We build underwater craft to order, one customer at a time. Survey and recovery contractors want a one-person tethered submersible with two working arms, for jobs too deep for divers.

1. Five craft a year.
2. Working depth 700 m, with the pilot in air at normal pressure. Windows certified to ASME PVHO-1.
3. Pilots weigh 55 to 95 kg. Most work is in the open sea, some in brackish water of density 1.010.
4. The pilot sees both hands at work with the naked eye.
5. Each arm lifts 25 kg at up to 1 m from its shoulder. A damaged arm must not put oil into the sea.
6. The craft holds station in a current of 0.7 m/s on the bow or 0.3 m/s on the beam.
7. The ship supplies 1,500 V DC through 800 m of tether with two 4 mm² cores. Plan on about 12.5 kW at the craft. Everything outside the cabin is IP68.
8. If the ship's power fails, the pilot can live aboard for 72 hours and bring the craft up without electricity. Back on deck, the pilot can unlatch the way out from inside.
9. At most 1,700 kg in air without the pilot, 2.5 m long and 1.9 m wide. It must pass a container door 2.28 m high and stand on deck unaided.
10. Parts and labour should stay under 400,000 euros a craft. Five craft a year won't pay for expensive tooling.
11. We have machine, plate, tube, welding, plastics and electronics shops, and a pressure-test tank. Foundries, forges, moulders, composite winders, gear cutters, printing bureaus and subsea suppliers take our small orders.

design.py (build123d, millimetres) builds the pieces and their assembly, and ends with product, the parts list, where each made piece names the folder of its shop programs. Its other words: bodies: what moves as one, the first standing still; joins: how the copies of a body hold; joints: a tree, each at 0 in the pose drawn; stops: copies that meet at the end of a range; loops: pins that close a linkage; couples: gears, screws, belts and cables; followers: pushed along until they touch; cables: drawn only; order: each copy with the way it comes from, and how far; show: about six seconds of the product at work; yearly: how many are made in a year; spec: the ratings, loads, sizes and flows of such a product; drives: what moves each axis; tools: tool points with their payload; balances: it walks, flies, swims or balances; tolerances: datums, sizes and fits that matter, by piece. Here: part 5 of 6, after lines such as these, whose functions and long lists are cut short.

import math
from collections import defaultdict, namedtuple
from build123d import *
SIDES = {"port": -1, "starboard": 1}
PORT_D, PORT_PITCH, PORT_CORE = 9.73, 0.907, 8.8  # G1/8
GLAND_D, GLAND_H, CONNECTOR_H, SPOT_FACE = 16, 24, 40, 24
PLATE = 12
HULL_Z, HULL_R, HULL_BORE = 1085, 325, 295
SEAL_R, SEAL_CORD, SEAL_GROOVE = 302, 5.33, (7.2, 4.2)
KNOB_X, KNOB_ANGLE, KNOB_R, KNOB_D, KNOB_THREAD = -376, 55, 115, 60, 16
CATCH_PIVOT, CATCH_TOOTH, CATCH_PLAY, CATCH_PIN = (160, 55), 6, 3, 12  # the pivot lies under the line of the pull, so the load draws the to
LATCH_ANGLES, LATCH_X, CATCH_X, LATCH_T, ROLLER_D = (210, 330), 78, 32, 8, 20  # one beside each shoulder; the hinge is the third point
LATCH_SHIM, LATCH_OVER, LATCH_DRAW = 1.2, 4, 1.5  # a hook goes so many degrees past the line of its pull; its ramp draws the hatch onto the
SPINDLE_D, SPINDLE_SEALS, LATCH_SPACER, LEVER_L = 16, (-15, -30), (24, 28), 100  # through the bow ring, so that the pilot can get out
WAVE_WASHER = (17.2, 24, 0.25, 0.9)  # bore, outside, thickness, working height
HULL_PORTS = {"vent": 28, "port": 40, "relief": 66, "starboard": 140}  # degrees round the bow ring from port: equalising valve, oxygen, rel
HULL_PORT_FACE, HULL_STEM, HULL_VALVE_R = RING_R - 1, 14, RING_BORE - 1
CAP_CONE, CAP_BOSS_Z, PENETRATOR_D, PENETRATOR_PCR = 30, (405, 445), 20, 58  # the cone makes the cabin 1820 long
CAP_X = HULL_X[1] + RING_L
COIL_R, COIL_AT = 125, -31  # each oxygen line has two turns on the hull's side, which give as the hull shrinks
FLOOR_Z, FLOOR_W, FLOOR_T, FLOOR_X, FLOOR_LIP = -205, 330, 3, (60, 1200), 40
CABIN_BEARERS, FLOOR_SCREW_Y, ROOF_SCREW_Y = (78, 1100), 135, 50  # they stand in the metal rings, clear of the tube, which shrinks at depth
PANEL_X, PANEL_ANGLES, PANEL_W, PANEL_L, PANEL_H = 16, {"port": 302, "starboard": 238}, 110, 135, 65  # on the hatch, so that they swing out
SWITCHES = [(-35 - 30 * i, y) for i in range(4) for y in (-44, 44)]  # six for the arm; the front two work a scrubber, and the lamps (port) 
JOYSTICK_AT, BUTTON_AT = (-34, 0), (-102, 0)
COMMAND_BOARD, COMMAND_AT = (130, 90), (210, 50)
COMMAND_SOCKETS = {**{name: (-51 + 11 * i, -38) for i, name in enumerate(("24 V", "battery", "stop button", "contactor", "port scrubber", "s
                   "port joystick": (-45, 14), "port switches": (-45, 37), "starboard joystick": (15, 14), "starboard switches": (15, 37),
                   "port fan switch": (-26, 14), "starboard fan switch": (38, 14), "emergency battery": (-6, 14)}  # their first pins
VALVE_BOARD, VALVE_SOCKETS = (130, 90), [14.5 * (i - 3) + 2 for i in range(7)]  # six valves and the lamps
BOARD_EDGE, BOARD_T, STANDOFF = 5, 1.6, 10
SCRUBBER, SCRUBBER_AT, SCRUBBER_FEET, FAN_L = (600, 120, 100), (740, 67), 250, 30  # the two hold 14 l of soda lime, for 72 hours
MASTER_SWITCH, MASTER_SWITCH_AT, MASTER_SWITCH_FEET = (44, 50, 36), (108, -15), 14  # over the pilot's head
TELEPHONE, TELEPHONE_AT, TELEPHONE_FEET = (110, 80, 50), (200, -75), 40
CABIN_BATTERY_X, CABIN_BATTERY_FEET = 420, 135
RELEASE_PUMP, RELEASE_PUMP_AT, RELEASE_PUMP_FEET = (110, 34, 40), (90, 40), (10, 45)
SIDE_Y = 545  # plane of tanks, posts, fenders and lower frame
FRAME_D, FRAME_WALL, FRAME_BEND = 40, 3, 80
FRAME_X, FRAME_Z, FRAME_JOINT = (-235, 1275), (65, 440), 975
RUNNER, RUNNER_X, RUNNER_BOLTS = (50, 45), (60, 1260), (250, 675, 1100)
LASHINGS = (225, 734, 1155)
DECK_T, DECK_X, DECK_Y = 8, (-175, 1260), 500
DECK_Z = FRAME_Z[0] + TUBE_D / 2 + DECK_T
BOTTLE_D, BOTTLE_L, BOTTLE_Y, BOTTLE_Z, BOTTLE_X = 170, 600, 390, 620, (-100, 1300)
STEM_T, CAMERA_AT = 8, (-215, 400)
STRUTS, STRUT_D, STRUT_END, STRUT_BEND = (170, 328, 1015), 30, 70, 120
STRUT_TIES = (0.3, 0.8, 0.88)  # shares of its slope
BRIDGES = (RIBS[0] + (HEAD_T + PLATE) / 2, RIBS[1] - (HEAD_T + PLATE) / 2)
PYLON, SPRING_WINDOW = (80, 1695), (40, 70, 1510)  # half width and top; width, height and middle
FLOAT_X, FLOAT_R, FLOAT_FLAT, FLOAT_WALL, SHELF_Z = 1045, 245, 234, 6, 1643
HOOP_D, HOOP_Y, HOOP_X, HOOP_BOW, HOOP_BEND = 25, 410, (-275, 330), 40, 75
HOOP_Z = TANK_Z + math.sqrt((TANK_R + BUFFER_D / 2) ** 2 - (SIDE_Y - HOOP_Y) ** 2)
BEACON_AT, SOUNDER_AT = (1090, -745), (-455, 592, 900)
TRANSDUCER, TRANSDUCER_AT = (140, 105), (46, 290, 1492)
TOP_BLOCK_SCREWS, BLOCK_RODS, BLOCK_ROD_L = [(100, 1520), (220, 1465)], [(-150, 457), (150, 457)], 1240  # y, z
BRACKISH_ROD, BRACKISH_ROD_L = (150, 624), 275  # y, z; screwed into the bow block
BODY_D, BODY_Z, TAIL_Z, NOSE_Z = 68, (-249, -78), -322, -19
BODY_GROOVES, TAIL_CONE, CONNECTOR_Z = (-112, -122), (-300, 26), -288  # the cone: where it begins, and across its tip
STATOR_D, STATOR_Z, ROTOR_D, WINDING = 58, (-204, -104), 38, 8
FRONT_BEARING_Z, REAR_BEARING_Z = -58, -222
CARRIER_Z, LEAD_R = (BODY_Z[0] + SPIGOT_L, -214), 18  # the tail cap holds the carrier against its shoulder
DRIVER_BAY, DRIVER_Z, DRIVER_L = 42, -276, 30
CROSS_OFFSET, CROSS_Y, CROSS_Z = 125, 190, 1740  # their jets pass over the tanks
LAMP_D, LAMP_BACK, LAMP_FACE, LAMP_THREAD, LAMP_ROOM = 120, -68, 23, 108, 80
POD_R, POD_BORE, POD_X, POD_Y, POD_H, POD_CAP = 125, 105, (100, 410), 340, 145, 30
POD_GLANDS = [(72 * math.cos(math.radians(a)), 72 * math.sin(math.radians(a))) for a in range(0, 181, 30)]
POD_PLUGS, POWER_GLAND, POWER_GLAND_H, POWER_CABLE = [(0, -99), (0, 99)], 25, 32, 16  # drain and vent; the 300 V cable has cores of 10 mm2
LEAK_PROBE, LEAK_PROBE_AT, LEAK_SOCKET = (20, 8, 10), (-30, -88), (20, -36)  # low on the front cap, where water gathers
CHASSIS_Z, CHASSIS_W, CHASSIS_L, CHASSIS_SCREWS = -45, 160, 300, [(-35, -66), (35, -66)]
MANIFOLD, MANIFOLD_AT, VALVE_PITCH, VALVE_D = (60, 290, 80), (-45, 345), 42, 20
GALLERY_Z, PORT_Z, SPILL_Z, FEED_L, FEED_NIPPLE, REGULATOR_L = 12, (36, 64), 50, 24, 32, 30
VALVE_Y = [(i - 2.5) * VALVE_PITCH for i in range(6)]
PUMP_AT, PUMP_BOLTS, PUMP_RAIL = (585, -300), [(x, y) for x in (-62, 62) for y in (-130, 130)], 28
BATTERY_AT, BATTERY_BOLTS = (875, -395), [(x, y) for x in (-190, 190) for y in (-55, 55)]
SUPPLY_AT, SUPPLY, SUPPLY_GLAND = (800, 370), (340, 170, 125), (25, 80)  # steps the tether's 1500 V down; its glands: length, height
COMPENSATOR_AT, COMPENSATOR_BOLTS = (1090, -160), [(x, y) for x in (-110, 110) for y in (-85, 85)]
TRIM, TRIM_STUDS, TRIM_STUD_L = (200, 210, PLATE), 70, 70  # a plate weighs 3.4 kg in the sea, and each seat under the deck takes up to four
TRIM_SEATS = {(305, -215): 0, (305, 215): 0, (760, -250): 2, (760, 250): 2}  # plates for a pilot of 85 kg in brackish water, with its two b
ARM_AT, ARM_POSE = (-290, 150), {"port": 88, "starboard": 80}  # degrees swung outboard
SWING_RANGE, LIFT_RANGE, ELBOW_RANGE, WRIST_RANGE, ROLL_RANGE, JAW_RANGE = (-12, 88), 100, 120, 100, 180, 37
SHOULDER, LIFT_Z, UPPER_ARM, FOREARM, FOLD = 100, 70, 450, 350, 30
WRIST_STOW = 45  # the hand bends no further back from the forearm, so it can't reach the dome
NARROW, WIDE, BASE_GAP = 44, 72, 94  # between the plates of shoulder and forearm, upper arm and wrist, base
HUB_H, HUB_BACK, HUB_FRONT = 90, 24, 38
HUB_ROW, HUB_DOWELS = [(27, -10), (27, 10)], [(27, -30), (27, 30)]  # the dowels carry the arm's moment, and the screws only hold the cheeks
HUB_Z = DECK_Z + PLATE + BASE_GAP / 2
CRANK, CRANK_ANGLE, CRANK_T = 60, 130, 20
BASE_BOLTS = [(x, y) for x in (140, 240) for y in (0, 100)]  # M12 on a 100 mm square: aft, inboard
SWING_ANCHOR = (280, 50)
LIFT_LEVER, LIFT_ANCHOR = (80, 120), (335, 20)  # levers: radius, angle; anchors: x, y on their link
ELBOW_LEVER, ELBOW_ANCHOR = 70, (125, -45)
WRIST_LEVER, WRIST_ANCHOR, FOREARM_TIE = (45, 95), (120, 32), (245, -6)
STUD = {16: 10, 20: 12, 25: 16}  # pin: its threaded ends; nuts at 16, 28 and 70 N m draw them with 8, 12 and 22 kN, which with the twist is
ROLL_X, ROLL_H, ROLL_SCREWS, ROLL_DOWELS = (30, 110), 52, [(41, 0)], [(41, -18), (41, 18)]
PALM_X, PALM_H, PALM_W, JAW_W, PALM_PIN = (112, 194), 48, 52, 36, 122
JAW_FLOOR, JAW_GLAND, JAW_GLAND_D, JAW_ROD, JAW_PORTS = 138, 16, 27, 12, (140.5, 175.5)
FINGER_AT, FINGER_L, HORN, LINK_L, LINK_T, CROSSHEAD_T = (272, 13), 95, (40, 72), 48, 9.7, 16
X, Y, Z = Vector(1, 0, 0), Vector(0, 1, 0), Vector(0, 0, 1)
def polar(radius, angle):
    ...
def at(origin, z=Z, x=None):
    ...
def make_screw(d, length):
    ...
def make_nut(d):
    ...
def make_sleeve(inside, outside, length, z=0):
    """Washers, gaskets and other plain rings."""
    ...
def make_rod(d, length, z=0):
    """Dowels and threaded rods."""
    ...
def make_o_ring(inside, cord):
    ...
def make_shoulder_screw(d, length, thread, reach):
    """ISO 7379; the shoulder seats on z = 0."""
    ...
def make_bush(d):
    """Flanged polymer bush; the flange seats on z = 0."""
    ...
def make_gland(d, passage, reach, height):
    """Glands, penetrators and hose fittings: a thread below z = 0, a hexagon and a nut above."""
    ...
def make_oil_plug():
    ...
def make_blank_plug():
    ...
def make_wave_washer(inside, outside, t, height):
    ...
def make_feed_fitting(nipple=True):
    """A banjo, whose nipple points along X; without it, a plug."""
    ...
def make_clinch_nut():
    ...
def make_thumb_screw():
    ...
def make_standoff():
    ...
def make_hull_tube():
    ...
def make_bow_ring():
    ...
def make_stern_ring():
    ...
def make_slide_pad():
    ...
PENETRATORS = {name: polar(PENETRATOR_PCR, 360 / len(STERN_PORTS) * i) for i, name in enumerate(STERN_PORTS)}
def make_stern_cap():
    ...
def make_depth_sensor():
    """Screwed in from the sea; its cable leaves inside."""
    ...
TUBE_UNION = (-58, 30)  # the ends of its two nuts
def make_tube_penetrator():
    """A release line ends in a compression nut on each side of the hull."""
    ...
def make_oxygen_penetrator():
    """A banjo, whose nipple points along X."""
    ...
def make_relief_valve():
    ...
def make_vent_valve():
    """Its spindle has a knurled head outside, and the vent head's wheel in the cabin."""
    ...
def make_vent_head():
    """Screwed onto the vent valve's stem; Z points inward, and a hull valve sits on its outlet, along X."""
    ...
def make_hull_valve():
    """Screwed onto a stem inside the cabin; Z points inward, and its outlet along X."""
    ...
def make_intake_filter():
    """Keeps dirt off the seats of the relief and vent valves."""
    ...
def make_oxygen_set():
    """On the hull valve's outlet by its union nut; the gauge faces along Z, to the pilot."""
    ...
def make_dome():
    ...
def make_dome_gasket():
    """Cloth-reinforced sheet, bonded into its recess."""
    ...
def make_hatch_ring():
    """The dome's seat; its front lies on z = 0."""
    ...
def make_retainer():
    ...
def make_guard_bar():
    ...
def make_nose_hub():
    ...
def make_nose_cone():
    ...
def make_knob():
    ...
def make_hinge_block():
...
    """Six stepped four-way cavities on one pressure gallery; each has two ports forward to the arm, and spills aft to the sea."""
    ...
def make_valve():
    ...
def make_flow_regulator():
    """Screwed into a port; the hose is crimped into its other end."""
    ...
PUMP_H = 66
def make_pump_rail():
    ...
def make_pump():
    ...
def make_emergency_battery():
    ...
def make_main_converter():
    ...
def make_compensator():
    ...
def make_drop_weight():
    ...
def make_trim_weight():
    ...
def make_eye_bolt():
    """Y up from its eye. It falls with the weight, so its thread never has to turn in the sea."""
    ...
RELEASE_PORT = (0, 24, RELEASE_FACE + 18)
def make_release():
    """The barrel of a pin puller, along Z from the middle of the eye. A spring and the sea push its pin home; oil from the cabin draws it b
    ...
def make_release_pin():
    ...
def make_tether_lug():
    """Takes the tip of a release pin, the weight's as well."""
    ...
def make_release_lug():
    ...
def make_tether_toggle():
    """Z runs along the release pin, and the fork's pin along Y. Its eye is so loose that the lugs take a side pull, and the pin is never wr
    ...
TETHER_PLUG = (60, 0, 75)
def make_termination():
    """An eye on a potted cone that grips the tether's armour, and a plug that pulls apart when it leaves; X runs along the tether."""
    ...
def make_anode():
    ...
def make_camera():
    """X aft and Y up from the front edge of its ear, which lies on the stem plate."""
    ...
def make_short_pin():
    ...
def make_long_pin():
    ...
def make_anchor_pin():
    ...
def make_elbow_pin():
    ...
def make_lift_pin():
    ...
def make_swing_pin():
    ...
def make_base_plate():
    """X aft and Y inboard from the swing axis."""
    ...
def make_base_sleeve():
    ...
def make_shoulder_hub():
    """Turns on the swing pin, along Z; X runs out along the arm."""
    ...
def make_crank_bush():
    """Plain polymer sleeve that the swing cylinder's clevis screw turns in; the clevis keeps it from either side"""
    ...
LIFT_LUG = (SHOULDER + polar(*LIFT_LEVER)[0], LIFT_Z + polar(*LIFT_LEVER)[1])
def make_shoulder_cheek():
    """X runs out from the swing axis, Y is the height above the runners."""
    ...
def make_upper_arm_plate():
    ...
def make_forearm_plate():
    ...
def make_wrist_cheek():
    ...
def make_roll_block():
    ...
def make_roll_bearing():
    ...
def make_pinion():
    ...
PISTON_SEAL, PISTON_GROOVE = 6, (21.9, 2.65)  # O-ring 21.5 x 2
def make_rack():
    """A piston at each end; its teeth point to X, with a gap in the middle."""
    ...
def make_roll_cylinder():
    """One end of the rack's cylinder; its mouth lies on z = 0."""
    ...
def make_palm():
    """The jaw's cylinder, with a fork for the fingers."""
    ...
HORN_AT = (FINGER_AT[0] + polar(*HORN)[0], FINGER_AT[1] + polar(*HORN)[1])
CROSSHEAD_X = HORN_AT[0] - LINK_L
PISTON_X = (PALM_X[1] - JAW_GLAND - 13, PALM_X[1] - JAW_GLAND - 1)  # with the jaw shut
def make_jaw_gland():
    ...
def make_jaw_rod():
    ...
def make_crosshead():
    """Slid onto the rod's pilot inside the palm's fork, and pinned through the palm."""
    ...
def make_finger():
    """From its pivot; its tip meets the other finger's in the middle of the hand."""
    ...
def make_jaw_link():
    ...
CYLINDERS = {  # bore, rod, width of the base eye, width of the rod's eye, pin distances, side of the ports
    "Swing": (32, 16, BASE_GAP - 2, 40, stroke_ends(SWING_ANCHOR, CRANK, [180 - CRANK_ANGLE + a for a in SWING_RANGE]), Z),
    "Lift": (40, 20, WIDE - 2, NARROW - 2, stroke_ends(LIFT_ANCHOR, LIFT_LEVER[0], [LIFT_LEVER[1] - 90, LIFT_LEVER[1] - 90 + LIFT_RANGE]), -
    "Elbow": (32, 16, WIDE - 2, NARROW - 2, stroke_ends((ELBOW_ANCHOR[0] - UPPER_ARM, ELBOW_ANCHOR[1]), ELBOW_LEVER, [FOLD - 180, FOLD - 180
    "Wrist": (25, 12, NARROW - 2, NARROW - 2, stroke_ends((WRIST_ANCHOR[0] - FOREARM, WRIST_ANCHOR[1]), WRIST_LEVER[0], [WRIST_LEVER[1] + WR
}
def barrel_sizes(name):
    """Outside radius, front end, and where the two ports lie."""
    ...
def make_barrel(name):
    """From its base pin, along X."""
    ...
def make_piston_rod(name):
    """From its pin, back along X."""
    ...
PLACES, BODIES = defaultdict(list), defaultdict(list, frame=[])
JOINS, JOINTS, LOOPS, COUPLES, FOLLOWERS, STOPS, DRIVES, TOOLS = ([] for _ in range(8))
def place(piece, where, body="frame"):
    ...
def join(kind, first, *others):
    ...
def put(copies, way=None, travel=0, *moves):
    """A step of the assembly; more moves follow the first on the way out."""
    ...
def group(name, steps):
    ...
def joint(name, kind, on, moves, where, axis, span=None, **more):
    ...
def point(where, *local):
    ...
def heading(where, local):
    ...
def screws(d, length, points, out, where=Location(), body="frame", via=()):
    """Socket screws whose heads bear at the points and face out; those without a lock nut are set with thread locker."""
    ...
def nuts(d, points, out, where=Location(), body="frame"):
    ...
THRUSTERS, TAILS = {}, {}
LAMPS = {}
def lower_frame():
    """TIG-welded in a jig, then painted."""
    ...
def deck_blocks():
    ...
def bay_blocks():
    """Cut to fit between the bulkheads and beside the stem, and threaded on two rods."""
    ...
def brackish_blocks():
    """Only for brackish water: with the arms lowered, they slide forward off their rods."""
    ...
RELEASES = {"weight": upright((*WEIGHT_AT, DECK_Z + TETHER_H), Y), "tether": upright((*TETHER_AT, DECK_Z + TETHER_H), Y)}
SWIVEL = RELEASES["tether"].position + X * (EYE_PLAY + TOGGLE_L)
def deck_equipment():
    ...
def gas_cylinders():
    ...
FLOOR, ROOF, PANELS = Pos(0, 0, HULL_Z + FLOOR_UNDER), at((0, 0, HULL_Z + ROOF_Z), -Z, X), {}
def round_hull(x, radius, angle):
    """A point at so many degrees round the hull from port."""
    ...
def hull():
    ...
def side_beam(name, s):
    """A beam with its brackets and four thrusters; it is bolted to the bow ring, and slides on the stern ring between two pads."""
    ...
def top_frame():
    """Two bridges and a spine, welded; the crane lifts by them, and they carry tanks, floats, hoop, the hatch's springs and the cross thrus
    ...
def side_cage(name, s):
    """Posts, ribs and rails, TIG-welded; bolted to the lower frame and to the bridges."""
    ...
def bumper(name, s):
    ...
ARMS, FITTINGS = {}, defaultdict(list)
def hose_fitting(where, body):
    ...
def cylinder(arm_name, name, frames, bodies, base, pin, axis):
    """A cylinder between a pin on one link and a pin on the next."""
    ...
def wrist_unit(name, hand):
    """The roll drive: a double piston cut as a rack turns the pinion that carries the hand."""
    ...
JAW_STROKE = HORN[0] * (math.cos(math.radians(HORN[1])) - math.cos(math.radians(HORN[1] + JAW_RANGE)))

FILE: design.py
def hand_unit(name, hand):
    """A piston in the palm pushes a crosshead, which shuts each finger by a link on either face. Without current its valve vents both sides, and a pull opens the fingers."""
    body, slide, along, across, axial = f"{name} hand", f"{name} jaw rod", heading(hand, X), heading(hand, Z), hand * at((0, 0, 0), X, Z)
    palm, rod = place("Palm", hand, body), place("Jaw rod", axial, slide)
    gland = [put(place("Jaw gland", axial, body)), put(place("Piston seal", axial * Pos(0, 0, PALM_X[1] - JAW_GLAND + 3), body), -along, 10), put(place("Rod seal", axial * Pos(0, 0, PALM_X[1] - 0.3), body), along, 10)]
    crosshead, cotter = place("Crosshead", hand * Pos(CROSSHEAD_X, 0, 0), slide), place("Drive pin", hand * Pos(CROSSHEAD_X, 0, -12), slide)
    join("press", cotter, crosshead, rod)
    steps = [put(palm), group(slide, [put(rod), put(place("Piston seal", axial * Pos(0, 0, sum(PISTON_X) / 2), slide), -along, 12)]), put(f"@{slide}", along, 130),
             group(f"{name} gland", gland), put(f"@{name} gland", along, 115), put(crosshead, along, 65), put(cotter, across, 45),
             put([hose_fitting(hand * at((x, PALM_H / 2, 0), Y), body) for x in JAW_PORTS], heading(hand, Y), 10)]
    joint(f"{name} jaw", "slide", body, slide, point(hand, CROSSHEAD_X, 0, 0), -along, [0, round(JAW_STROKE, 1)])
    face = (JAW_W - 1) / 2
    for which, k in (("upper", 1), ("lower", -1)):
        finger = f"{name} {which} finger"
        pivot, knuckle, horn = (FINGER_AT[0], k * FINGER_AT[1]), (CROSSHEAD_X, k * HORN_AT[1]), (HORN_AT[0], k * HORN_AT[1])
        dowel = place("Finger pin", hand * Pos(*pivot, -25), body)
        join("press", palm, dowel)
        steps += [put(place("Finger", hand * at((*pivot, 0), Z * k, X), finger), heading(hand, Y) * k, 50), put(dowel, across, 55)]
        joint(finger, "hinge", body, finger, point(hand, *pivot, 0), across * k)
        for side, j in (("near", 1), ("far", -1)):
            link = f"{name} {which} {side} link"
            steps += [put(place("Jaw link", hand * at((*knuckle, j * (face + 0.15)), Z * j, X), link), across * j, 15),
                      put([place("Pivot screw", hand * at((*p, j * face), Z * j, X), b) for p, b in ((knuckle, slide), (horn, finger))], across * j, 26)]
            joint(link, "hinge", slide, link, point(hand, *knuckle, j * (face + 5)), across)
            LOOPS.append({"between": [link, finger], "at": tuple(point(hand, *horn, j * (face + 5))), "axis": tuple(across)})
    DRIVES.append({"joint": f"{name} jaw", "by": [palm, rod], "rated": 2050, "peak": 2700, "speed": 13})  # 55 bar: 700 to 930 N at the grip
    TOOLS.append({"on": palm, "at": tuple(point(hand, FINGER_AT[0] + 55, 0, 0)), "payload_kg": 25})
    return steps, palm


def arm(name, s):
    """Each link is two plates, tied by the pins that its joints and cylinders turn on."""
    shoulder, upper, fore, wrist = (f"{name} {link}" for link in ("shoulder", "upper arm", "forearm", "wrist"))
    pose, foot_ = ARM_POSE[name], Vector(ARM_AT[0], s * ARM_AT[1], 0)
    out = Vector(-polar(1, pose)[0], s * polar(1, pose)[1], 0)
    across = out.cross(Z)
    frames = ARMS[name] = {"frame": at(foot_ + Z * HUB_Z, Z * -s, X), shoulder: at(foot_, across, out)}
    frames[upper] = frames[shoulder] * Pos(SHOULDER, LIFT_Z) * Rot(0, 0, 90)
    frames[fore] = frames[upper] * Pos(UPPER_ARM, 0) * Rot(0, 0, FOLD - 180)
    frames[wrist] = frames[f"{name} hand"] = hand = frames[fore] * Pos(FOREARM, 0) * Rot(0, 0, WRIST_STOW)
    turret = at(foot_ + Z * HUB_Z, Z * s, out)
    on = lambda body, p: point(frames[body], *p, 0)
    plates = lambda piece, body, gap: [place(piece, frames[body] * Pos(0, 0, k * (gap + PLATE) / 2), body) for k in (-1, 1)]
    pins = lambda piece, body, *points: [place(piece, frames[body] * Pos(*p), body) for p in points]
    tighten = lambda d, body, gap, *points: [nuts(STUD[d], [(*p, k * (gap / 2 + PLATE)) for p in points], Z * k, frames[body], body) for k in (-1, 1)]
    bolt = lambda d, length, body, gap, points, k: screws(d, length, [(*p, k * (gap / 2 + PLATE)) for p in points], Z * k, frames[body], body)

    def bushes(d, body, where, p, half, hosts):
        copies = [place(f"Bush {d}", where * at((*p, k * half), Z * k), body) for k in (-1, 1)]
        for host, copy in zip(hosts, copies):
            join("press", host, copy)
        return [put(copy, heading(where, Z) * k, 16) for copy, k in zip(copies, (-1, 1))]

    origin, elbow, knuckle, wrist_lug = (0, 0), (UPPER_ARM, 0), (FOREARM, 0), polar(*WRIST_LEVER)
    crank = point(turret, *polar(CRANK, CRANK_ANGLE), 0)
    joint(f"{name} swing", "hinge", "frame", shoulder, turret.position, Z * -s, [end - pose for end in SWING_RANGE])
    joint(f"{name} lift", "hinge", shoulder, upper, on(upper, origin), -across, [0, LIFT_RANGE])
    joint(f"{name} elbow", "hinge", upper, fore, on(fore, origin), across, [0, ELBOW_RANGE])
    joint(f"{name} pitch", "hinge", fore, wrist, on(wrist, origin), -across, [0, WRIST_RANGE])
    swing = cylinder(name, "Swing", frames, ("frame", shoulder), on("frame", SWING_ANCHOR), crank, Z)
    lift = cylinder(name, "Lift", frames, (upper, shoulder), on(upper, LIFT_ANCHOR), on(shoulder, LIFT_LUG), across)
    bend = cylinder(name, "Elbow", frames, (upper, fore), on(upper, ELBOW_ANCHOR), on(fore, (ELBOW_LEVER, 0)), across)
    pitch = cylinder(name, "Wrist", frames, (fore, wrist), on(fore, WRIST_ANCHOR), on(wrist, wrist_lug), across)
    # At 100 bar each cylinder gives its peak on the full lever, pulling, and over rated in the direction that lifts. Pulling at one end of its range,
    # the lift gives only 425 N m, the swing 206 and the elbow 197. Shut valves hold the load, and the flow regulators set the speeds.
    for axis, by, rated, peak, speed in (("swing", swing, 250, 360, 20), ("lift", lift, 450, 750, 20), ("elbow", bend, 250, 420, 25), ("pitch", pitch, 100, 170, 30)):
        DRIVES.append({"joint": f"{name} {axis}", "by": by, "rated": rated, "peak": peak, "speed": speed})

    roll, case, pinion = wrist_unit(name, hand)
    jaw, palm = hand_unit(name, hand)
    cross_pin = place("Palm pin", hand * Pos(PALM_PIN, 0, -25), f"{name} hand")
    join("press", cross_pin, palm, pinion)
    roll += [group(f"{name} hand", jaw), put(f"@{name} hand", heading(hand, X), 25), put(cross_pin, across, 55)]

    ties = ((ELBOW_LEVER, 0), WRIST_ANCHOR, FOREARM_TIE)
    sides, cheeks = plates("Forearm plate", fore, NARROW), plates("Wrist cheek", wrist, WIDE)
    forearm = [put(sides[0]), put(pins("Short pin", fore, *ties), across, 35), put(bend, across, 80), put(pitch, across, 80), put(sides[1], across, 35), *tighten(16, fore, NARROW, *ties),
               *bushes(20, fore, frames[fore], origin, NARROW / 2 + PLATE, sides), *bushes(16, fore, frames[fore], knuckle, NARROW / 2 + PLATE, sides),
               put(pins("Long pin", wrist, origin, wrist_lug), across, 110), put(cheeks[0], -across, 35), group(wrist, roll), put(f"@{wrist}", heading(hand, X), 40), put(cheeks[1], across, 35),
               *tighten(16, wrist, WIDE, origin, wrist_lug), *[bolt(8, 20, wrist, WIDE, ROLL_SCREWS, k) for k in (-1, 1)]]
    for cheek, k in zip(cheeks, (-1, 1)):
        dowels = [place("Wrist dowel", hand * at((*p, k * (WIDE / 2 + PLATE)), Z * -k), wrist) for p in ROLL_DOWELS]
        for host in (cheek, case):
            join("press", host, *dowels)
        forearm.append(put(dowels, across * k, 30))

    hub, cheeks, row = place("Shoulder hub", turret, shoulder), plates("Shoulder cheek", shoulder, NARROW), [(x, HUB_Z + z) for x, z in HUB_ROW]
    dowels = [place("Shoulder dowel", frames[shoulder] * Pos(x, HUB_Z + z, -35), shoulder) for x, z in HUB_DOWELS]
    for host in (hub, *cheeks):
        join("press", host, *dowels)
    crank_bush = place("Crank bush", turret * Pos(*polar(CRANK, CRANK_ANGLE)), shoulder)
    join("press", hub, crank_bush)
    turret_steps = [put(hub), *bushes(25, shoulder, turret, origin, HUB_H / 2, (hub, hub)), put(crank_bush, heading(turret, Z), CRANK_T + 2),
                    put(dowels, across, 65), put(cheeks[0], -across, 20), bolt(10, 30, shoulder, NARROW, row, -1),
                    put(pins("Short pin", shoulder, LIFT_LUG), across, 35), put(lift, across, 80), put(cheeks[1], across, 35), bolt(10, 30, shoulder, NARROW, row, 1),
                    *tighten(16, shoulder, NARROW, LIFT_LUG), *bushes(25, shoulder, frames[shoulder], (SHOULDER, LIFT_Z), NARROW / 2 + PLATE, cheeks)]

    sides, decks, up = plates("Upper arm plate", upper, WIDE), plates("Base plate", "frame", BASE_GAP)[::-s], Z
    bolts = on_deck(s, BASE_BOLTS)
    steps = [put(sides[0]), put(pins("Lift pin", upper, origin) + pins("Elbow pin", upper, elbow) + pins("Long pin", upper, LIFT_ANCHOR, ELBOW_ANCHOR), across, 40),
             group(shoulder, turret_steps), put(f"@{shoulder}", across, 130), group(fore, forearm), put(f"@{fore}", across, 140), put(sides[1], across, 40),
             *tighten(25, upper, WIDE, origin), *tighten(20, upper, WIDE, elbow), *tighten(16, upper, WIDE, LIFT_ANCHOR, ELBOW_ANCHOR),
             put(pins("Swing pin", "frame", origin), -up, 135), put(swing, X, 60), put(place("Clevis screw", Pos(*crank) * Pos(0, 0, -20), f"{name} swing rod"), up, 62), nuts(12, [crank - Z * 20], -Z, body=f"{name} swing rod"),
             put(pins("Anchor pin", "frame", SWING_ANCHOR), up, 130), put(decks[0], -up, 40), put([place("Base sleeve", Pos(*p, HUB_Z - BASE_GAP / 2)) for p in bolts], up, 20), put(decks[1], up, 40),
             *tighten(25, "frame", BASE_GAP, origin), *tighten(16, "frame", BASE_GAP, SWING_ANCHOR)]
    return [group(f"{name} arm", steps), put(f"@{name} arm", Z, 22, -X * 450),
            *[screws(12, 150, [(*p, HUB_Z + BASE_GAP / 2 + PLATE) for p in row], Z, via=[*aside, Z * 550]) for row, aside in ((bolts[2:], [-X * 100]), (bolts[:2], []))],
            nuts(12, [(*p, DECK_Z - DECK_T) for p in bolts], -Z)]


def trim():
    """Set on the trolley for each pilot and each water; the four seats level the craft as well."""
    under, steps = DECK_Z - DECK_T, [put([place("Trim stud", Pos(*p, DECK_Z)) for p in DECK_HOLES[10]], -Z, 12)]
    for centre, count in TRIM_SEATS.items():
        steps += [put(place("Trim weight", Pos(*centre, under - TRIM[2] * (i + 1))), -Z, TRIM_STUD_L) for i in range(count)]
        steps.append(put([place("Nut M10", at((*p, under - TRIM[2] * count), -Z)) for p in pair(centre, TRIM_STUDS)], -Z, TRIM_STUD_L))
    return steps


def both_sides(build):
    return [step for name, s in SIDES.items() for step in build(name, s)]


ORDER = [*lower_frame(), *deck_blocks(), *deck_equipment(), *bay_blocks(), *brackish_blocks(), *gas_cylinders(), *both_sides(arm), *both_sides(bumper), *hull(), *both_sides(side_beam), *top_frame(), *both_sides(side_cage), *trim()]


# ---------------------------------------------------------------- cables and hoses
CABLES = []
Stop = namedtuple("Stop", "at way body", defaults=(None, "frame"))  # without a way, the cable runs evenly through


def cable(d, *stops, finish="black rubber"):
    stops = [stop if isinstance(stop, Stop) else Stop(stop) for stop in stops]
    points = [Vector(stop.at) for stop in stops]
    ways = [(b - a).normalized() for a, b in zip(points, points[1:])]
    through = [[stop.body, tuple(p), tuple((stop.way or before + after).normalized())] for stop, p, before, after in zip(stops, points, ways[:1] + ways, ways + ways[-1:])]
    CABLES.append({"d": d, "finish": finish, "through": through})


def along(where, *heights):
    """Stops on the axis of a gland, in the order that the cable passes them."""
    return [Stop(point(where, 0, 0, z), heading(where, Z) * (1 if heights[-1] > heights[0] else -1)) for z in heights]


def backward(stops):
    return [stop._replace(way=stop.way and -stop.way) if isinstance(stop, Stop) else stop for stop in stops[::-1]]


def mirrored(s, *points):
    return [(x, s * y, z) for x, y, z in points]


SHELF_TOP = DECK_Z + POD_H + CHASSIS_Z
SOCKET_TOP = STANDOFF + BOARD_T + 7


def from_pod(s, way, i, socket=None):
    """From the fuse rail, or a socket of the valve board, out through gland i of the front (-1) or rear (1) cap; 0 is outboard."""
    y, z = POD_GLANDS[i]
    gland, x = at((POD_X[way > 0] + way * POD_CAP, s * (POD_Y + y), DECK_Z + POD_H + z), X * way), POD_X[0] + TERMINALS_AT[0] + 12 * way
    if socket:
        start = Vector(POD_X[0] + BOARD_AT[0] + socket, s * POD_Y + 36, SHELF_TOP + SOCKET_TOP)
    else:
        start = Vector(x, s * (POD_Y + 12 * (3 - i)), SHELF_TOP + 50)
    through = along(gland, -POD_CAP - 4, GLAND_H)
    return [Stop(start, (through[0].at - start).normalized() + Z * 1.15), *through]


def into_thruster(name):
    return along(TAILS[name] * at((CONNECTOR_R, 0, CONNECTOR_Z), X), CONNECTOR_H + 30, CONNECTOR_H, -11)


def into_lamp(name):
    """Solid cable ends in the plug; a lead goes on from the socket's pins."""
    where = LAMPS[name] * at((0, 0, LAMP_BACK), -Z)
    cable(3, *along(where, -11, -26), finish="red rubber")
    return along(where, CONNECTOR_H + 4, CONNECTOR_H)


def from_middle(s, way, end):
    """From a terminal inside a pod out through the gland in the middle of a cap."""
    gland = at((POD_X[way > 0] + way * POD_CAP, s * POD_Y, DECK_Z + POD_H), X * way)
    return [Stop((POD_X[0] + end, s * POD_Y, DECK_Z + POD_H - 3), X * way), *along(gland, -POD_CAP, POWER_GLAND_H)]


def up_the_post(s, lane):
    """From the front of a pod over the fender, then tied along the bow post."""
    k = 9 * lane
    return mirrored(s, (-10 - k, 470, 400), (-25 - k, 492, 490), (-55 - k, 500, 590), (-160, 545 + k, 612 + k), (-268, 545 + k, 655), (-368, 540 + k, 752), (-412 + k, 522 - k, 835))


def side_cables(name, s):
    at_side = lambda *points: mirrored(s, *points)
    tops = [Vector(MANIFOLD_AT[0], s * (MANIFOLD_AT[1] - y), DECK_Z + MANIFOLD[2] + 95) for y in VALVE_Y]
    loom = Stop(Vector(POD_X[0] + 70, s * (POD_Y + POD_GLANDS[0][0]), DECK_Z + POD_H + 15), -X)
    cable(8, loom, *from_pod(s, -1, 0)[1:], Stop(tops[1] + (18, 0, -25), -X))
    for x in VALVE_SOCKETS[:-1]:
        plug = from_pod(s, -1, 0, x)[0].at
        cable(2, Stop(plug, Z), (loom.at.X + 30 + x / 4, (plug.Y + 2 * loom.at.Y) / 3 - s * 12, loom.at.Z), loom)
    for a, b in zip(tops, tops[1:]):
        cable(3, Stop(a + Y * -s * 4, Z), (a + b) / 2 + Z * 18, Stop(b + Y * s * 4, -Z))
    low, high = (LAMPS[f"{name} {tier} lamp"] for tier in ("lower", "upper"))
    cable(8, *from_pod(s, -1, 1, VALVE_SOCKETS[-1] - 2.5), *at_side((-5, 428, 325), (0, 485, 440), (-5, 492, 560), (-45, 505, 690)), point(low, 0, 0, -160) - Z * 12, *into_lamp(f"{name} lower lamp"))
    cable(8, *from_pod(s, -1, 2, VALVE_SOCKETS[-1] + 2.5), *at_side((0, 405, 335)), *up_the_post(s, 0), *at_side((-385, 530, 960), (-305, 595, 1055)), point(high, 0, 0, -170) + Z * 20 - Y * (s + 1) * 10, *into_lamp(f"{name} upper lamp"))
    cable(8, *from_pod(s, -1, 3), *at_side((-10, 375, 340)), *up_the_post(s, 1), *at_side((-392, 490, 900), (-300, 490, 925)), *into_thruster(f"{name} bow"))
    cable(8, *from_pod(s, 1, 0), *at_side((515, 440, 275), (525, 490, 420), (530, 485, 620), (600, 410, 930), (660, 410, 1100), (700, 490, 1225)), *into_thruster(f"{name} canted"))
    cable(8, *from_pod(s, 1, 1), *at_side((540, 425, 310), (760, 470, 385), (1100, 480, 395), (1185, 492, 500), (1215, 490, 680), (1290, 500, 740)), *into_thruster(f"{name} lower"))
    cable(8, *from_pod(s, 1, 2), *at_side((550, 400, 335), (760, 455, 390), (1085, 470, 405), (1150, 490, 500), (1140, 490, 720), (1190, 485, 1000)), *into_thruster(f"{name} upper"))
    rise = at_side((505, 340, 335), (495, 460, 375), (500, 490, 460), (505, 485, 620), (510, 420, 820), (510, 385, 1000), (510, 385, 1150))
    over = [(515, -384, 1400), (515, -384, 1600), (525, -330, 1670), (550, -150, 1715)] if s < 0 else [(700, 320, 1340), (BRIDGES[1], 300, 1395), (1330, 210, 1450)]
    cable(8, *from_pod(s, 1, 4), *rise, *over, *into_thruster("bow cross" if s < 0 else "stern cross"))
    cable(8, *from_pod(s, 1, 3)[1:], *([(600, 310, 335), (770, 225, 320), (830, -30, 300)] if s > 0 else [(600, -310, 335), (830, -230, 300)]), Stop((COMPENSATOR_AT[0] - 150, COMPENSATOR_AT[1] + s * 30, 290), X), finish="#6aa7dc plastic")  # oil
    rail, unit, board = (Vector(POD_X[0] + x, s * POD_Y, SHELF_TOP) for x, _ in (TERMINALS_AT, POWER_AT, BOARD_AT))
    for y in (-20, 20):
        cable(4, Stop(rail + (22.5, y, 20), X), Stop(unit + (-35 if s < 0 else -30, y, 20), X), finish="red rubber")
    for x, y in ((-40, -38), (40, -36)):
        cable(2.5, Stop(rail + (-22.5, y + x / 8, 40), -X), board + (x * 0.7 + 22, y, 42), Stop(board + (x, y, SOCKET_TOP), -Z), finish="red rubber")
    axis = Vector(POD_X[0], s * POD_Y, DECK_Z + POD_H)
    cable(2, Stop(axis + (LEAK_PROBE[2], *LEAK_PROBE_AT), X), axis + (40, -68, -68), axis + (70, -88, -42), axis + (95, -65, -10), Stop(board + (*LEAK_SOCKET, SOCKET_TOP), -Z))
    for x in LASHINGS:
        r = FRAME_D / 2 + 3
        cable(4, *[Stop((x, s * SIDE_Y + y, z), way) for y, z, way in ((-r, RUNNER[1], Z), (-r, FRAME_Z[0], Z), (0, FRAME_Z[0] + r, Y), (r, FRAME_Z[0], -Z), (r, RUNNER[1], -Z))], finish="white")


def craft_cables():
    link = [Stop((-12, s * (POD_Y - 55), DECK_Z + POD_H + 5), Y) for s in SIDES.values()]
    cable(POWER_CABLE, *from_middle(-1, -1, TERMINALS_AT[0] - 22.5), *link, *backward(from_middle(1, -1, TERMINALS_AT[0] - 22.5)))
    for i, x, z in ((5, -2, 290), (6, 12, 255)):  # 24 V; bus and video
        cable(8, *from_pod(-1, -1, i), (x, -215, z), (x, 215, z), *backward(from_pod(1, -1, i)))
    cable(8, *from_pod(-1, -1, 4), (-5, -265, 325), (-30, -120, 355), (-60, -20, 360), Stop((CAMERA_AT[0] + 105, 0, CAMERA_AT[1] - 40), -X))
    cable(8, *from_pod(1, -1, 4), (-25, 345, 345), *up_the_post(1, 2)[:-2], (-385, 585, 780), Stop(Vector(SOUNDER_AT) + (21, 0, -110), -X))
    supply, converter = Vector(*SUPPLY_AT, DECK_Z), Vector(POD_X[0] + POWER_AT[0], -POD_Y + 30, SHELF_TOP + 45)
    cable(8, Stop(converter, X + Z), *from_pod(-1, 1, 5)[1:], (560, -285, 300), (720, -250, 300), (800, -100, 270), (800, 150, 270), (740, 290, 275), Stop(supply + (-110, -40, DECK_T + SUPPLY[2]), -Z))  # ahead of the contactor
    cable(8, *from_pod(-1, 1, 6), (535, -285, 272), Stop((PUMP_AT[0], PUMP_AT[1] - 45, DECK_Z + PUMP_RAIL + PUMP_H + 54), X - Z * 1.5))
    plug, (low, high) = SWIVEL + TETHER_PLUG, (supply + (k * (SUPPLY[0] / 2 + SUPPLY_GLAND[0]), 0, SUPPLY_GLAND[1]) for k in (-1, 1))
    cable(POWER_CABLE, *from_middle(1, 1, POWER_AT[0] + 30), Stop(low, X))
    cable(12, Stop(high, X), (1100, 330, 190), (1150, 200, 270), (1190, 60, 270), Stop(plug - (50, 7, 0), X), Stop(plug - Y * 7, X))  # 1500 V; the bight is the slack for the swivel
    cable(8, *from_pod(1, 1, 6), (640, 250, 245), (1040, 205, 232), (1200, 110, 245), Stop(plug + (-45, 9, 0), X), Stop(plug + Y * 9, X))  # bus and video
    banjo = lambda y: Vector(MANIFOLD_AT[0], y, DECK_Z + GALLERY_Z + FEED_NIPPLE)
    inboard, outboard = (MANIFOLD_AT[1] + k * (MANIFOLD[1] / 2 + FEED_L / 2) for k in (-1, 1))
    outlet = Vector(PUMP_AT[0] + 70, PUMP_AT[1] + 100, DECK_Z + PUMP_RAIL + PUMP_H)
    cable(10, Stop(outlet, X), (715, -270, 225), (640, -480, 285), (300, -497, 300), (0, -500, 260), Stop(banjo(-outboard), -Z))
    cable(10, Stop(banjo(-inboard), Z), (-45, -175, 255), (-40, 0, 305), (-45, 175, 255), Stop(banjo(inboard), -Z))
    for name, where in THRUSTERS.items():
        cable(3, into_thruster(name)[-1], Stop(point(where, 0, 0, DRIVER_Z + 8), heading(where, Z)), finish="red rubber")
        for k in (-1, 1):  # three phases on one side of the tail bearing, the Hall sensors on the other
            cable(3, *[point(where, k * r, 0, z) for r, z in ((LEAD_R, DRIVER_Z + DRIVER_L), (LEAD_R, REAR_BEARING_Z), (LEAD_R + 2.5, STATOR_Z[0] - WINDING))], finish="red rubber")


def socket(name, *approach):
    """The last stops of a lead that plugs into the command board."""
    x, y = shifted([COMMAND_SOCKETS[name]], COMMAND_AT)[0]
    end = point(ROOF, x, y, FLOOR_T + SOCKET_TOP)
    return [*(end + offset for offset in approach), Stop(end, Z)]


def cabin_cables():
    ways = {name: at((CAP_X + CAP_BOSS_Z[1], y, HULL_Z + z), X) for name, (y, z) in PENETRATORS.items()}
    inward = lambda name, ends=(50, -40): [ways[name].position + (95, 0, -45), *along(ways[name], *ends)]
    roof = lambda depth: [Stop(point(ROOF, x, 0, depth), -X) for x in (1130, SCRUBBER_AT[0], 330)]  # between the scrubbers
    fork = Stop(point(ROOF, 250, -15, 14), -X)
    pole = lambda i, depth, way: Stop(point(ROOF, MASTER_SWITCH_AT[0] + MASTER_SWITCH[0] / 2, -26 + 12 * i, depth), way)
    cable(8, *from_pod(1, 1, 5), (600, 230, 310), (1150, 110, 385), (1430, -20, 560), (1630, -75, 900), *inward("cabin"))
    cable(6, inward("cabin")[-1], (1300, -25, 1235), *roof(8), fork)
    for name in ("contactor", "bus"):
        cable(2, fork, *socket(name, (12, 15, -16)))
    cable(2, fork, pole(0, 10, -X), finish="red rubber")
    cable(8, Stop((BATTERY_AT[0] - 140, BATTERY_AT[1] - 50, DECK_Z + 133), Z + X), (860, -450, 330), (1040, -440, 385), (1250, -380, 420), (1450, -200, 620), (1660, -110, 980), *inward("battery"), finish="#6aa7dc plastic")
    cable(4, inward("battery")[-1], (1300, -12, 1210), *roof(27), point(ROOF, 220, -12, 12), pole(1, 10, -X), finish="red rubber")
    battery = FLOOR * Pos(CABIN_BATTERY_X - CABIN_BATTERY_FEET - 10, -15, -45)
    cable(4, Stop(battery.position, -X), *[round_hull(245, r, angle) for r, angle in ((265, 285), (286, 315), (286, 0), (280, 35))], point(ROOF, 225, 110, 62), point(ROOF, 215, 20, 55), point(ROOF, 180, -4, 18), pole(2, 10, -X), finish="red rubber")
    for i, name in enumerate(("24 V", "emergency battery", "battery")):
        cable(2, pole(i, 30, X), *socket(name, (-6, 6, -20)), finish="red rubber")
    cable(4, along(ways["depth"], 0, -40)[-1], (1300, 0, 1245), *roof(15), *socket("depth", (18, 3, -16)))
    transducer, telephone = Vector(TRANSDUCER_AT) + (TRANSDUCER[0] / 2, 0, 15), lambda y: Stop(point(ROOF, TELEPHONE_AT[0] + TELEPHONE[0] / 2, TELEPHONE_AT[1] + y, 30), -X)
    cable(8, Stop(transducer, X), (190, 292, 1440), Stop((BRIDGES[0], 290, 1385), X), (700, 290, 1365), Stop((BRIDGES[1], 280, 1385), X), (1500, 170, 1300), (1650, 85, 1190), *along(ways["telephone"], 50, -40))
    cable(4, inward("telephone")[-1], (1300, 25, 1225), *roof(21), telephone(15))
    cable(2, backward([telephone(30)])[0], point(ROOF, 275, -25, 36), *socket("telephone", (15, 12, -22)))
    for (name, s), line in zip(SIDES.items(), ("tether", "weight")):
        fan = point(ROOF, SCRUBBER_AT[0] - SCRUBBER[0] / 2, -s * 20, 25)
        cable(3, Stop(fan, -X), point(ROOF, 300, -s * 8, 32), *socket(f"{name} scrubber", (18, 8, -22)))
        pump, port_ = point(FLOOR, RELEASE_PUMP_AT[0] + RELEASE_PUMP[0], s * RELEASE_PUMP_AT[1], RELEASE_AXIS), point(RELEASES[line], *RELEASE_PORT)
        cable(6, Stop(pump, X), *[Stop(point(FLOOR, x, s * 38, -depth), X) for x, depth in ((CABIN_BEARERS[1], 30), (1170, 12))], (1300, s * 36, 930), *along(ways[line], TUBE_UNION[0] - 15, TUBE_UNION[0] + 15), finish="stainless steel")
        cable(6, *backward(inward(line, (TUBE_UNION[1] + 15, TUBE_UNION[1] - 15))), (1630, s * 34, 880), (1440, 60 + s * 30, 560), Stop(port_ + (70, 0, 190), -X - Z), Stop(port_, -Z), finish="stainless steel")
        angle, tee = HULL_PORTS[name], Vector(sum(BOTTLE_X) / 2, s * 350, 760)
        for x in (BOTTLE_X[0] + BOTTLE_L + 28, BOTTLE_X[1] - BOTTLE_L - 28):
            cable(6, Stop((x, s * BOTTLE_Y, BOTTLE_Z + 36), Z), Stop(tee, Z), finish="stainless steel")
        mirror_ = lambda a: a if s < 0 else 180 - a
        coil = [round_hull(tee.X + polar(COIL_R - a / 20, a)[0], 331 + a / 100, mirror_(COIL_AT + math.degrees(polar(COIL_R - a / 20, a)[1] / HULL_R))) for a in range(-90, 721, 30)]
        cable(6, Stop(tee, Z), (tee.X - 70, s * 270, 800), *coil, *[round_hull(tee.X + x, 338, mirror_(a)) for x, a in ((80, -12), (55, 4), (25, 20))], round_hull(tee.X - 30, 333, mirror_(34)), *[Stop(round_hull(x, 333, angle), -X) for x in (tee.X - 120, 200)],
              Stop(round_hull(LATCH_X + 22, HULL_PORT_FACE + 15, angle), -X), finish="stainless steel")
        panel = PANELS[name]
        loom = Stop(round_hull(-15, 272, mirror_(-48)), X, "hatch")
        for spot, depth in ((JOYSTICK_AT, 36), (BUTTON_AT, 36), *((spot, 18) for spot in SWITCHES)):
            cable(2, Stop(point(panel, *spot, PANEL_H - depth), -heading(panel, Z), "hatch"), loom)
        fork = Stop(point(ROOF, 140, -s * 20 + 45, 50), X)
        cable(5, loom, *[Stop(round_hull(x, 276, mirror_(a)), None, "hatch") for x, a in ((15, -42), (42, -30), *((45, a) for a in range(-15, 61, 15)))], Stop(round_hull(40, 262, mirror_(78)), -Z, "hatch"),
              Stop((75, s * 40, HULL_Z + 110), X), fork)  # the bight is the slack for the hinge
        for lead in (f"{name} joystick", f"{name} switches", f"{name} fan switch", "stop button" if s < 0 else "display"):
            cable(2, fork, *socket(lead, (-8, 0, -20)))

def arm_hoses(name, s):
    """Twelve hoses from the manifold: ten arch over it and rise behind the upper arm, and six of these pass over the elbow."""
    frames = ARMS[name]
    upper, fore, wrist, hand = (f"{name} {link}" for link in ("upper arm", "forearm", "wrist", "hand"))
    on = lambda body, x, y, z=0: Stop(point(frames[body], x, y, s * z), None, body)

    def barrel(cylinder_, k):
        body, (r, _, ports), way = f"{name} {cylinder_.lower()} barrel", barrel_sizes(cylinder_), CYLINDERS[cylinder_][5]
        way = heading(frames[body], way)
        return Stop(point(frames[body], ports[k], 0, 0) + way * (r + 7), -way, body)

    for n in range(12):
        function, k = divmod(n, 2)
        y, z, lane = MANIFOLD_AT[1] + VALVE_Y[function], DECK_Z + PORT_Z[k], 7 * (n - 8.5)
        x = MANIFOLD_AT[0] - MANIFOLD[0] / 2 - REGULATOR_L
        stops = [Stop((x + 8, s * y, z), -X), Stop((x, s * y, z), -X), (x - 44 + 16 * k, s * (y - 6), 190)]
        if function == 0:
            cable(6, *stops, (x - 20 + 18 * k, s * 190, 265 + 15 * k), (-143 + 95 * k, s * 112, 245), barrel("Swing", 1 - k))
            continue
        r, arch = 45 + 11 * function, Vector(x - 40 + 16 * k, s * MANIFOLD_AT[1], 405)  # the arch is the slack for the joints' whole range
        stops += [Stop(arch + Y * s * r, Z), Stop(arch + Z * r, Y * -s), Stop(arch - Y * s * r, -Z), (-140 + 9 * k, s * (MANIFOLD_AT[1] - r - 55), 295 + 4 * function)]
        if function == 1:
            route = [(-190, s * 140, 300 + 25 * k), on(upper, 190 + 120 * k, 125, 25), barrel("Lift", 1 - k)]
        elif function == 2:
            route = [on(upper, 215 + 30 * k, -50, 90), on(upper, 175 + 30 * k, -108, 40), barrel("Elbow", k)]
        else:
            route = [(-200, s * (130 + lane / 2), 345 - lane), on(upper, 350, 105, lane), on(upper, 470, 62, lane), on(fore, -45, 35, lane), on(fore, 40, 85, lane)]
            if function == 3:
                route += [on(fore, 125 + 100 * k, 105 - 10 * k, lane / 2), barrel("Wrist", k)]
            else:
                route += [on(fore, 170, 88, 15 * s), on(fore, 250, 50, 36 * s)] if n == 8 else [on(fore, 190, 80, lane - 30), on(fore, 260, 20, lane - 85)]
                if function == 4:
                    fitting = FITTINGS[wrist][k]
                    route += [on(wrist, 20, -70, -75), on(wrist, 125, -125, -85), on(wrist, 175, -100, 21 * s - 42)] * k
                else:
                    fitting = FITTINGS[hand][k]
                    route += [on(wrist, 40, 10, -85 - 8 * k), on(hand, 120 + 25 * k, 75, -55), on(hand, JAW_PORTS[k] - 4, 80, -15)]
                route.append(Stop(point(fitting, 0, 0, 14), -heading(fitting, Z), wrist if function == 4 else hand))
        cable(6, *stops, *route)


def lanyard():
    """A handling line, hung over the hoop."""
    def over_hoop(y, way):
        x = HOOP_X[0] - HOOP_BOW * (1 - y / HOOP_Y)
        return [Stop((x + k * way * 18, y + 8 * k * way, HOOP_Z + HOOP_D / 2 + 3 - 18 * abs(k)), Z * -k if k else X * way, "hoop") for k in (-1, 0, 1)]

    on_hoop = lambda *points: [Stop(p, None, "hoop") for p in points]
    cable(6, *on_hoop((-392, -135, 1050), (-355, -60, 1380)), *over_hoop(25, 1), *on_hoop((-290, 90, 1515), (-290, 135, 1500), (-285, 150, 1545)), *over_hoop(95, -1), *on_hoop((-322, 70, 1540)), finish="white")


def rigging():
    """The float's stay, the battery's rope handle, and the ties on the aft port strut."""
    top = lambda angle: Stop((FLOAT_X + polar(FLOAT_R + 6, angle)[0], 0, SHELF_Z + FLOAT_FLAT + polar(FLOAT_R + 6, angle)[1]), Vector(-polar(1, angle)[1], 0, polar(1, angle)[0]))
    cable(5, top(95), top(108), top(120), (BRIDGES[0] + CROSS_OFFSET - 10, -50, CROSS_Z + BODY_D / 2 + 2), (BRIDGES[0] + PLATE / 2, -60, PYLON[1] + 2), finish="stainless steel")
    cable(8, *[(BATTERY_AT[0] + x, BATTERY_AT[1] - y, DECK_Z + z) for x, y, z in ((-150, 89, 92), (-90, 97, 72), (0, 99, 66), (90, 97, 72), (150, 89, 92))], finish="white")
    low, high = (Vector(STRUTS[-1], -y, z) for _, y, z in STRUT_PATH[1:3])
    for share in STRUT_TIES:
        ring = at(low + (high - low) * share, high - low, X)
        cable(3, *[Stop(point(ring, *polar(STRUT_D / 2 + 1.5, a), 0), heading(ring, Vector(*polar(1, a + 90)))) for a in range(0, 361, 60)], finish="#8d939b plastic")


def lay_cables():
    for name, s in SIDES.items():
        side_cables(name, s)
        arm_hoses(name, s)
    craft_cables()
    cabin_cables()
    lanyard()
    rigging()


lay_cables()


def copies(piece, shape):
    return [where * shape for where in PLACES[piece]]


if __name__ == "__main__":
    assembly = Compound(children=[
        *copies("Fore loop", make_fore_loop()),  # Fore loop
        *copies("Aft loop", make_aft_loop()),  # Aft loop
        *copies("Upright", make_upright()),  # Upright
        *copies("Frame sleeve", make_frame_sleeve()),  # Frame sleeve
        *copies("Frame pillar", make_frame_pillar()),  # Frame pillar
        *copies("Deck", make_deck()),  # Deck
        *copies("Tether lug", make_tether_lug()),  # Tether lug
        *copies("Release lug", make_release_lug()),  # Release lug
        *copies("Cross beam", make_cross_beam()),  # Cross beam
        *copies("Bearer", make_bearer()),  # Bearer
        *copies("Saddle", make_saddle()),  # Saddle
        *copies("Stem plate", make_stem_plate()),  # Stem plate
        *copies("Runner", make_runner()),  # Runner
        *copies("Screw M10x75", make_screw(10, 75)),  # Screw M10x75
        *copies("Nut M10", make_nut(10)),  # Nut M10
        *copies("Fore deck block", make_foam_block("Fore deck block")),  # Fore deck block
        *copies("Aft deck block", make_foam_block("Aft deck block")),  # Aft deck block
        *copies("Screw M8x25", make_screw(8, 25)),  # Screw M8x25
        *copies("Anode", make_anode()),  # Anode
        *copies("Pod chassis", make_pod_chassis()),  # Pod chassis
        *copies("Screw M5x12", make_screw(5, 12)),  # Screw M5x12
        *copies("Standoff", make_standoff()),  # Standoff
        *copies("Valve board", make_valve_board()),  # Valve board
        *copies("Screw M3x6", make_screw(3, 6)),  # Screw M3x6
        *copies("Fuse rail", make_power_unit(95, 45, 50)),  # Fuse rail
        *copies("Leak probe", make_leak_probe()),  # Leak probe
        *copies("Converter", make_power_unit(95, 70, 45)),  # Converter
        *copies("Screw M4x12", make_screw(4, 12)),  # Screw M4x12
        *copies("Nut M4", make_nut(4)),  # Nut M4
        *copies("Pod cap", make_pod_cap()),  # Pod cap
        *copies("Pod seal", make_o_ring(213.5, 3)),  # Pod seal
        *copies("Pod tube", make_pod_tube()),  # Pod tube
        *copies("Pod band", make_band_clamp(2 * POD_R)),  # Pod band
        *copies("Pod band worm", make_clamp_worm(2 * POD_R)),  # Pod band worm
        *copies("Screw M6x40", make_screw(6, 40)),  # Screw M6x40
        *copies("Cable gland", make_gland(GLAND_D, 8, 11, GLAND_H)),  # Cable gland
        *copies("Power gland", make_gland(POWER_GLAND, POWER_CABLE, 12, POWER_GLAND_H)),  # Power gland
        *copies("Blank plug", make_blank_plug()),  # Blank plug
        *copies("Oil plug", make_oil_plug()),  # Oil plug
        *copies("Screw M8x20", make_screw(8, 20)),  # Screw M8x20
        *copies("Contactor", make_power_unit(60, 60, 64)),  # Contactor
        *copies("Manifold", make_manifold()),  # Manifold
        *copies("Valve", make_valve()),  # Valve
        *copies("Hand valve", make_valve()),  # Hand valve
        *copies("Jaw valve", make_valve()),  # Jaw valve
        *copies("Flow regulator", make_flow_regulator()),  # Flow regulator
        *copies("Screw M8x90", make_screw(8, 90)),  # Screw M8x90
        *copies("Hose fitting", make_gland(PORT_D, 6, 6, 14)),  # Hose fitting
        *copies("Feed fitting", make_feed_fitting()),  # Feed fitting
        *copies("Gallery plug", make_feed_fitting(nipple=False)),  # Gallery plug
        *copies("Pump rail", make_pump_rail()),  # Pump rail
        *copies("Pump", make_pump()),  # Pump
        *copies("Screw M8x45", make_screw(8, 45)),  # Screw M8x45
        *copies("Emergency battery", make_emergency_battery()),  # Emergency battery
        *copies("Main converter", make_main_converter()),  # Main converter
        *copies("Screw M8x16", make_screw(8, 16)),  # Screw M8x16
        *copies("Compensator", make_compensator()),  # Compensator
        *copies("Drop weight", make_drop_weight()),  # Drop weight
        *copies("Trim weight", make_trim_weight()),  # Trim weight
        *copies("Trim stud", make_rod(10, TRIM_STUD_L, -TRIM_STUD_L)),  # Trim stud
        *copies("Eye bolt", make_eye_bolt()),  # Eye bolt
        *copies("Weight release", make_release()),  # Weight release
        *copies("Tether release", make_release()),  # Tether release
        *copies("Release pin", make_release_pin()),  # Release pin
        *copies("Tether termination", make_termination()),  # Tether termination
        *copies("Tether toggle", make_tether_toggle()),  # Tether toggle
        *copies("Clevis screw", make_shoulder_screw(16, 40, 12, 18)),  # Clevis screw
        *copies("Nut M12", make_nut(12)),  # Nut M12
        *copies("Camera", make_camera()),  # Camera
        *copies("Screw M6x16", make_screw(6, 16)),  # Screw M6x16
        *copies("Bow block", make_foam_block("Bow block")),  # Bow block
        *copies("Middle block", make_foam_block("Middle block")),  # Middle block
        *copies("Aft block", make_foam_block("Aft block")),  # Aft block
        *copies("Nose block", make_foam_block("Nose block")),  # Nose block
        *copies("Brackish block", make_foam_block("Brackish block")),  # Brackish block
        *copies("Block rod", make_rod(12, BLOCK_ROD_L, -BLOCK_ROD_L)),  # Block rod
        *copies("Brackish rod", make_rod(12, BRACKISH_ROD_L, -BRACKISH_ROD_L)),  # Brackish rod
        *copies("Gas cylinder", make_gas_cylinder()),  # Gas cylinder
        *copies("Cylinder valve", make_cylinder_valve()),  # Cylinder valve
        *copies("Bottle strap", make_bottle_strap()),  # Bottle strap
        *copies("Bottle comb", make_bottle_comb()),  # Bottle comb
        *copies("Swing barrel", make_barrel("Swing")),  # Swing barrel
        *copies("Swing rod", make_piston_rod("Swing")),  # Swing rod
        *copies("Lift barrel", make_barrel("Lift")),  # Lift barrel
        *copies("Lift rod", make_piston_rod("Lift")),  # Lift rod
        *copies("Elbow barrel", make_barrel("Elbow")),  # Elbow barrel
        *copies("Elbow rod", make_piston_rod("Elbow")),  # Elbow rod
        *copies("Wrist barrel", make_barrel("Wrist")),  # Wrist barrel
        *copies("Wrist rod", make_piston_rod("Wrist")),  # Wrist rod
        *copies("Roll block", make_roll_block()),  # Roll block
        *copies("Bush 25", make_bush(25)),  # Bush 25
        *copies("Roll bearing", make_roll_bearing()),  # Roll bearing
        *copies("Pinion", make_pinion()),  # Pinion
        *copies("Rack", make_rack()),  # Rack
        *copies("Roll cylinder", make_roll_cylinder()),  # Roll cylinder
        *copies("Piston seal", make_o_ring(PISTON_GROOVE[0] - 0.4, 2)),  # Piston seal
        *copies("Screw M6x90", make_screw(6, 90)),  # Screw M6x90
        *copies("Palm", make_palm()),  # Palm
        *copies("Jaw rod", make_jaw_rod()),  # Jaw rod
        *copies("Jaw gland", make_jaw_gland()),  # Jaw gland
        *copies("Rod seal", make_o_ring(11.5, 2)),  # Rod seal
        *copies("Crosshead", make_crosshead()),  # Crosshead
        *copies("Finger pin", make_rod(10, 50)),  # Finger pin
        *copies("Finger", make_finger()),  # Finger
        *copies("Jaw link", make_jaw_link()),  # Jaw link
        *copies("Pivot screw", make_shoulder_screw(10, 10, 8, 13)),  # Pivot screw
        *copies("Palm pin", make_rod(6, 50)),  # Palm pin
        *copies("Forearm plate", make_forearm_plate()),  # Forearm plate
        *copies("Wrist cheek", make_wrist_cheek()),  # Wrist cheek
        *copies("Short pin", make_short_pin()),  # Short pin
        *copies("Bush 20", make_bush(20)),  # Bush 20
        *copies("Bush 16", make_bush(16)),  # Bush 16
        *copies("Long pin", make_long_pin()),  # Long pin
        *copies("Wrist dowel", make_rod(8, 24)),  # Wrist dowel
        *copies("Shoulder hub", make_shoulder_hub()),  # Shoulder hub
        *copies("Shoulder dowel", make_rod(10, 70)),  # Shoulder dowel
        *copies("Crank bush", make_crank_bush()),  # Crank bush
        *copies("Shoulder cheek", make_shoulder_cheek()),  # Shoulder cheek
        *copies("Screw M10x30", make_screw(10, 30)),  # Screw M10x30
        *copies("Upper arm plate", make_upper_arm_plate()),  # Upper arm plate
        *copies("Base plate", make_base_plate()),  # Base plate
        *copies("Lift pin", make_lift_pin()),  # Lift pin
        *copies("Elbow pin", make_elbow_pin()),  # Elbow pin
        *copies("Nut M16", make_nut(16)),  # Nut M16
        *copies("Swing pin", make_swing_pin()),  # Swing pin
        *copies("Anchor pin", make_anchor_pin()),  # Anchor pin
        *copies("Base sleeve", make_base_sleeve()),  # Base sleeve
        *copies("Screw M12x150", make_screw(12, 150)),  # Screw M12x150
        *copies("Bumper plate", make_bumper_plate()),  # Bumper plate
        *copies("Bumper post", make_bumper_post()),  # Bumper post
        *copies("Bumper rod", make_bumper_rod()),  # Bumper rod
        *copies("Screw M8x40", make_screw(8, 40)),  # Screw M8x40
        *copies("Hull tube", make_hull_tube()),  # Hull tube
        *copies("Bow ring", make_bow_ring()),  # Bow ring
        *copies("Stern ring", make_stern_ring()),  # Stern ring
        *copies("Floor bearer", make_floor_bearer()),  # Floor bearer
        *copies("Roof bearer", make_roof_bearer()),  # Roof bearer
        *copies("Stern frame", make_stern_frame()),  # Stern frame
        *copies("Hinge block", make_hinge_block()),  # Hinge block
        *copies("Retainer", make_retainer()),  # Retainer
        *copies("Nose hub", make_nose_hub()),  # Nose hub
        *copies("Guard bar", make_guard_bar()),  # Guard bar
        *copies("Hinge arm", make_hinge_arm()),  # Hinge arm
        *copies("Hinge foot", make_hinge_foot()),  # Hinge foot
        *copies("Hatch quadrant", make_hatch_quadrant()),  # Hatch quadrant
        *copies("Screw M10x40", make_screw(10, 40)),  # Screw M10x40
        *copies("Hatch catch", make_hatch_catch()),  # Hatch catch
        *copies("Catch lug", make_catch_lug()),  # Catch lug
        *copies("Catch pin", make_rod(CATCH_PIN, 30)),  # Catch pin
        *copies("Hatch ring", make_hatch_ring()),  # Hatch ring
        *copies("Dome gasket", make_dome_gasket()),  # Dome gasket
        *copies("Dome seal", make_o_ring(652, SEAL_CORD)),  # Dome seal
        *copies("Dome", make_dome()),  # Dome
        *copies("Screw M6x20", make_screw(6, 20)),  # Screw M6x20
        *copies("Nose stud", make_rod(10, 40, -40)),  # Nose stud
        *copies("Nose cone", make_nose_cone()),  # Nose cone
        *copies("Knob stalk", make_rod(KNOB_THREAD, 100, -100)),  # Knob stalk
        *copies("Knob", make_knob()),  # Knob
        *copies("Latch spindle", make_latch_spindle()),  # Latch spindle
        *copies("Lever pin", make_rod(6, 30)),  # Lever pin
        *copies("Latch hook", make_latch_hook()),  # Latch hook
        *copies("Latch lever", make_latch_lever()),  # Latch lever
        *copies("Wave washer", make_wave_washer(*WAVE_WASHER)),  # Wave washer
        *copies("Spindle seal", make_o_ring(SPINDLE_GROOVE[0] - 0.4, 2)),  # Spindle seal
        *copies("Shim", make_sleeve(SPINDLE_D, 22, LATCH_SHIM)),  # Shim
        *copies("Latch spacer", make_sleeve(SPINDLE_D + 0.2, *LATCH_SPACER)),  # Latch spacer
        *copies("Catch roller", make_catch_roller()),  # Catch roller
        *copies("Couch tray", make_couch_tray()),  # Couch tray
        *copies("Couch pad", make_couch_pad()),  # Couch pad
        *copies("Release pump", make_release_pump()),  # Release pump
        *copies("Release lever", make_release_lever()),  # Release lever
        *copies("Roof tray", make_roof_tray()),  # Roof tray
        *copies("Telephone", make_telephone()),  # Telephone
        *copies("Screw M6x45", make_screw(6, 45)),  # Screw M6x45
        *copies("Screw M6x50", make_screw(6, 50)),  # Screw M6x50
        *copies("Cabin battery", make_cabin_battery()),  # Cabin battery
        *copies("Command board", make_command_board()),  # Command board
        *copies("Control panel", make_control_panel()),  # Control panel
        *copies("Joystick", make_joystick()),  # Joystick
        *copies("Stop button", make_stop_button()),  # Stop button
        *copies("Panel nut", make_panel_nut(22)),  # Panel nut
        *copies("Rate switch", make_rate_switch()),  # Rate switch
        *copies("Switch nut", make_panel_nut(6)),  # Switch nut
        *copies("Screw M5x16", make_screw(5, 16)),  # Screw M5x16
        *copies("Scrubber", make_scrubber()),  # Scrubber
        *copies("Clinch nut", make_clinch_nut()),  # Clinch nut
        *copies("Thumb screw", make_thumb_screw()),  # Thumb screw
        *copies("Master switch", make_master_switch()),  # Master switch
        *copies("Service switch", make_rate_switch()),  # Service switch
        *copies("Oxygen set", make_oxygen_set()),  # Oxygen set
        *copies("Intake filter", make_intake_filter()),  # Intake filter
        *copies("Hull valve", make_hull_valve()),  # Hull valve
        *copies("Relief valve", make_relief_valve()),  # Relief valve
        *copies("Vent valve", make_vent_valve()),  # Vent valve
        *copies("Vent head", make_vent_head()),  # Vent head
        *copies("Depth gauge", make_depth_gauge()),  # Depth gauge
        *copies("Main seal", make_o_ring(596, SEAL_CORD)),  # Main seal
        *copies("Hatch seal", make_o_ring(2 * SEAL_R - SEAL_CORD, SEAL_CORD)),  # Hatch seal
        *copies("Stern cap", make_stern_cap()),  # Stern cap
        *copies("Gas penetrator", make_oxygen_penetrator()),  # Gas penetrator
        *copies("Penetrator", make_gland(PENETRATOR_D, 8, 40, 45)),  # Penetrator
        *copies("Tube penetrator", make_tube_penetrator()),  # Tube penetrator
        *copies("Depth sensor", make_depth_sensor()),  # Depth sensor
        *copies("Screw M8x60", make_screw(8, 60)),  # Screw M8x60
        *copies("Hinge pin", make_hinge_pin()),  # Hinge pin
        *copies("Saddle liner", make_liner()),  # Saddle liner
        *copies("Side beam", make_side_beam()),  # Side beam
        *copies("Slide pad", make_slide_pad()),  # Slide pad
        *copies("Hanger", make_hanger()),  # Hanger
        *copies("Bow bracket", make_bow_bracket()),  # Bow bracket
        *copies("Upper bracket", make_upper_bracket()),  # Upper bracket
        *copies("Lower bracket", make_lower_bracket()),  # Lower bracket
        *copies("Canted bracket", make_canted_bracket()),  # Canted bracket
        *copies("Anode plate", make_anode_plate()),  # Anode plate
        *copies("Thruster nose", make_thruster_nose()),  # Thruster nose
